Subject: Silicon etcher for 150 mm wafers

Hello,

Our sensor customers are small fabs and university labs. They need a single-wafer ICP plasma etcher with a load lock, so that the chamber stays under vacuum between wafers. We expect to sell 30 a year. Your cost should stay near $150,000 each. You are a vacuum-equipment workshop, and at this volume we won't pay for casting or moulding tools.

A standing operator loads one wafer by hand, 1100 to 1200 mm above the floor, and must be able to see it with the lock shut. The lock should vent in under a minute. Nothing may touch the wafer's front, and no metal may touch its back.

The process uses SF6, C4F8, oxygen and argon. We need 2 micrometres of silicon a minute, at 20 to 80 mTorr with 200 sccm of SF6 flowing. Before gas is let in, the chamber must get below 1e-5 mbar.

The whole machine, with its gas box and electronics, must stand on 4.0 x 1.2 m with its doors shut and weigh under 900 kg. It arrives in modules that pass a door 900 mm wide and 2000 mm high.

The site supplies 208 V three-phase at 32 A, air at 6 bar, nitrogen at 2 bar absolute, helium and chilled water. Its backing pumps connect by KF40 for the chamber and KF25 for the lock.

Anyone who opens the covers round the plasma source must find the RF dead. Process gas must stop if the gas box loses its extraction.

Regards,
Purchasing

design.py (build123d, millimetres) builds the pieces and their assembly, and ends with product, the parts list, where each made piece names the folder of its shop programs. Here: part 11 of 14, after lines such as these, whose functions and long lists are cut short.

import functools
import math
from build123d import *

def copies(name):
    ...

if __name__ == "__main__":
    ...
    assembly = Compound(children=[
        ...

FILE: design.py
        *copies("Handle"),  # Handle
        *copies("Long handle"),  # Long handle
        *copies("Handle nut"),  # Handle nut
        *copies("Rack side"),  # Rack side
        *copies("Rack cap"),  # Rack cap
        *copies("Rack upright"),  # Rack upright
        *copies("Rack back"),  # Rack back
        *copies("Rack outrigger"),  # Rack outrigger
        *copies("Mains panel"),  # Mains panel
        *copies("Distribution panel"),  # Distribution panel
        *copies("Operator panel"),  # Operator panel
        *copies("Heater front"),  # Heater front
        *copies("Monitor front"),  # Monitor front
        *copies("Timer front"),  # Timer front
        *copies("Stop front"),  # Stop front
        *copies("Spare front"),  # Spare front
        *copies("Pressure panel"),  # Pressure panel
        *copies("Narrow blank"),  # Narrow blank
        *copies("Foot blank"),  # Foot blank
        *copies("Heater controller"),  # Heater controller
        *copies("Leak monitor"),  # Leak monitor
        *copies("Hour meter"),  # Hour meter
        *copies("Pressure controller"),  # Pressure controller
        *copies("Lamp button"),  # Lamp button
        *copies("Rocker"),  # Rocker
        *copies("Stop button"),  # Stop button
        *copies("Key switch"),  # Key switch
        *copies("Breaker bank"),  # Breaker bank
        *copies("Breaker carrier"),  # Breaker carrier
        *copies("Pump controller"),  # Pump controller
        *copies("Computer"),  # Computer
        *copies("Gas box frame"),  # Gas box frame
        *copies("Gas box head"),  # Gas box head
        *copies("Gas box side"),  # Gas box side
        *copies("Gas box shelf"),  # Gas box shelf
        *copies("Gas box leg"),  # Gas box leg
        *copies("Gas bulkhead"),  # Gas bulkhead
        *copies("Gas box back"),  # Gas box back
        *copies("Connector panel"),  # Connector panel
        *copies("Signal socket"),  # Signal socket
        *copies("Round socket"),  # Round socket
        *copies("Exhaust spigot"),  # Exhaust spigot
        *copies("Gland"),  # Gland
        *copies("Blind plug"),  # Blind plug
        *copies("Exhaust switch"),  # Exhaust switch
        *copies("Blanking rod"),  # Blanking rod
        *copies("Inlet tube"),  # Inlet tube
        *copies("Gas filter"),  # Gas filter
        *copies("Flow controller"),  # Flow controller
        *copies("Gas valve"),  # Gas valve
        *copies("Purge restrictor"),  # Purge restrictor
        *copies("Gas manifold"),  # Gas manifold
        *copies("Manifold gland"),  # Manifold gland
        *copies("Stick panel"),  # Stick panel
        *copies("Cart post"),  # Cart post
        *copies("Cart rail"),  # Cart rail
        *copies("Cart bearer"),  # Cart bearer
        *copies("Source generator"),  # Source generator
        *copies("Bias generator"),  # Bias generator
        *copies("Match controller"),  # Match controller
        *copies("Lock board"),  # Lock board
        *copies("Bay board"),  # Bay board
        *copies("Gas board"),  # Gas board
        *copies("Detector board"),  # Detector board
        *copies("Board standoff"),  # Board standoff
        *copies("Source feed"),  # Source feed
        *copies("Bias feed"),  # Bias feed
        *copies("Current transformer"),  # Current transformer
        *copies("Match socket"),  # Match socket
        *copies("Chuck socket"),  # Chuck socket
        *copies("RF plug"),  # RF plug
        *copies("Match fan"),  # Match fan
        *copies("Cable bracket"),  # Cable bracket
        *copies("Service plate"),  # Service plate
        *copies("Gas gear plate"),  # Gas gear plate
        *copies("Pilot island"),  # Pilot island
        *copies("Hose tee"),  # Hose tee
        *copies("Helium controller"),  # Helium controller
        *copies("Chuck supply"),  # Chuck supply
        *copies("Water reducer"),  # Water reducer
        *copies("Flow switch"),  # Flow switch
        *copies("Service elbow"),  # Service elbow
        *copies("Coil flow switch"),  # Coil flow switch
        *copies("Cover switch"),  # Cover switch
        *copies("Earth stud"),  # Earth stud
        *copies("Rack gear plate"),  # Rack gear plate
        *copies("Top-hat rail"),  # Top-hat rail
        *copies("Isolator"),  # Isolator
        *copies("Isolator handle"),  # Isolator handle
        *copies("Contactor"),  # Contactor
        *copies("Heater relay"),  # Heater relay
        *copies("Power supply"),  # Power supply
        *copies("Terminal row"),  # Terminal row
        *copies("Lock bar"),  # Lock bar
        *copies("Floor bar"),  # Floor bar
        *copies("Lacing bar"),  # Lacing bar
        *copies("Riser bar"),  # Riser bar
        *copies("Gas box bar"),  # Gas box bar
        *copies("Grommet"),  # Grommet
        *copies("Cable ladder"),  # Cable ladder
        *copies("Manifold purge tube"),  # Manifold purge tube
        *copies("Gas drop"),  # Gas drop
        *copies("Gas floor line"),  # Gas floor line
        *copies("Gas top line"),  # Gas top line
        *copies("Gas union"),  # Gas union
        *copies("Tube clip"),  # Tube clip
    ])

    bodies = {"frame": []}
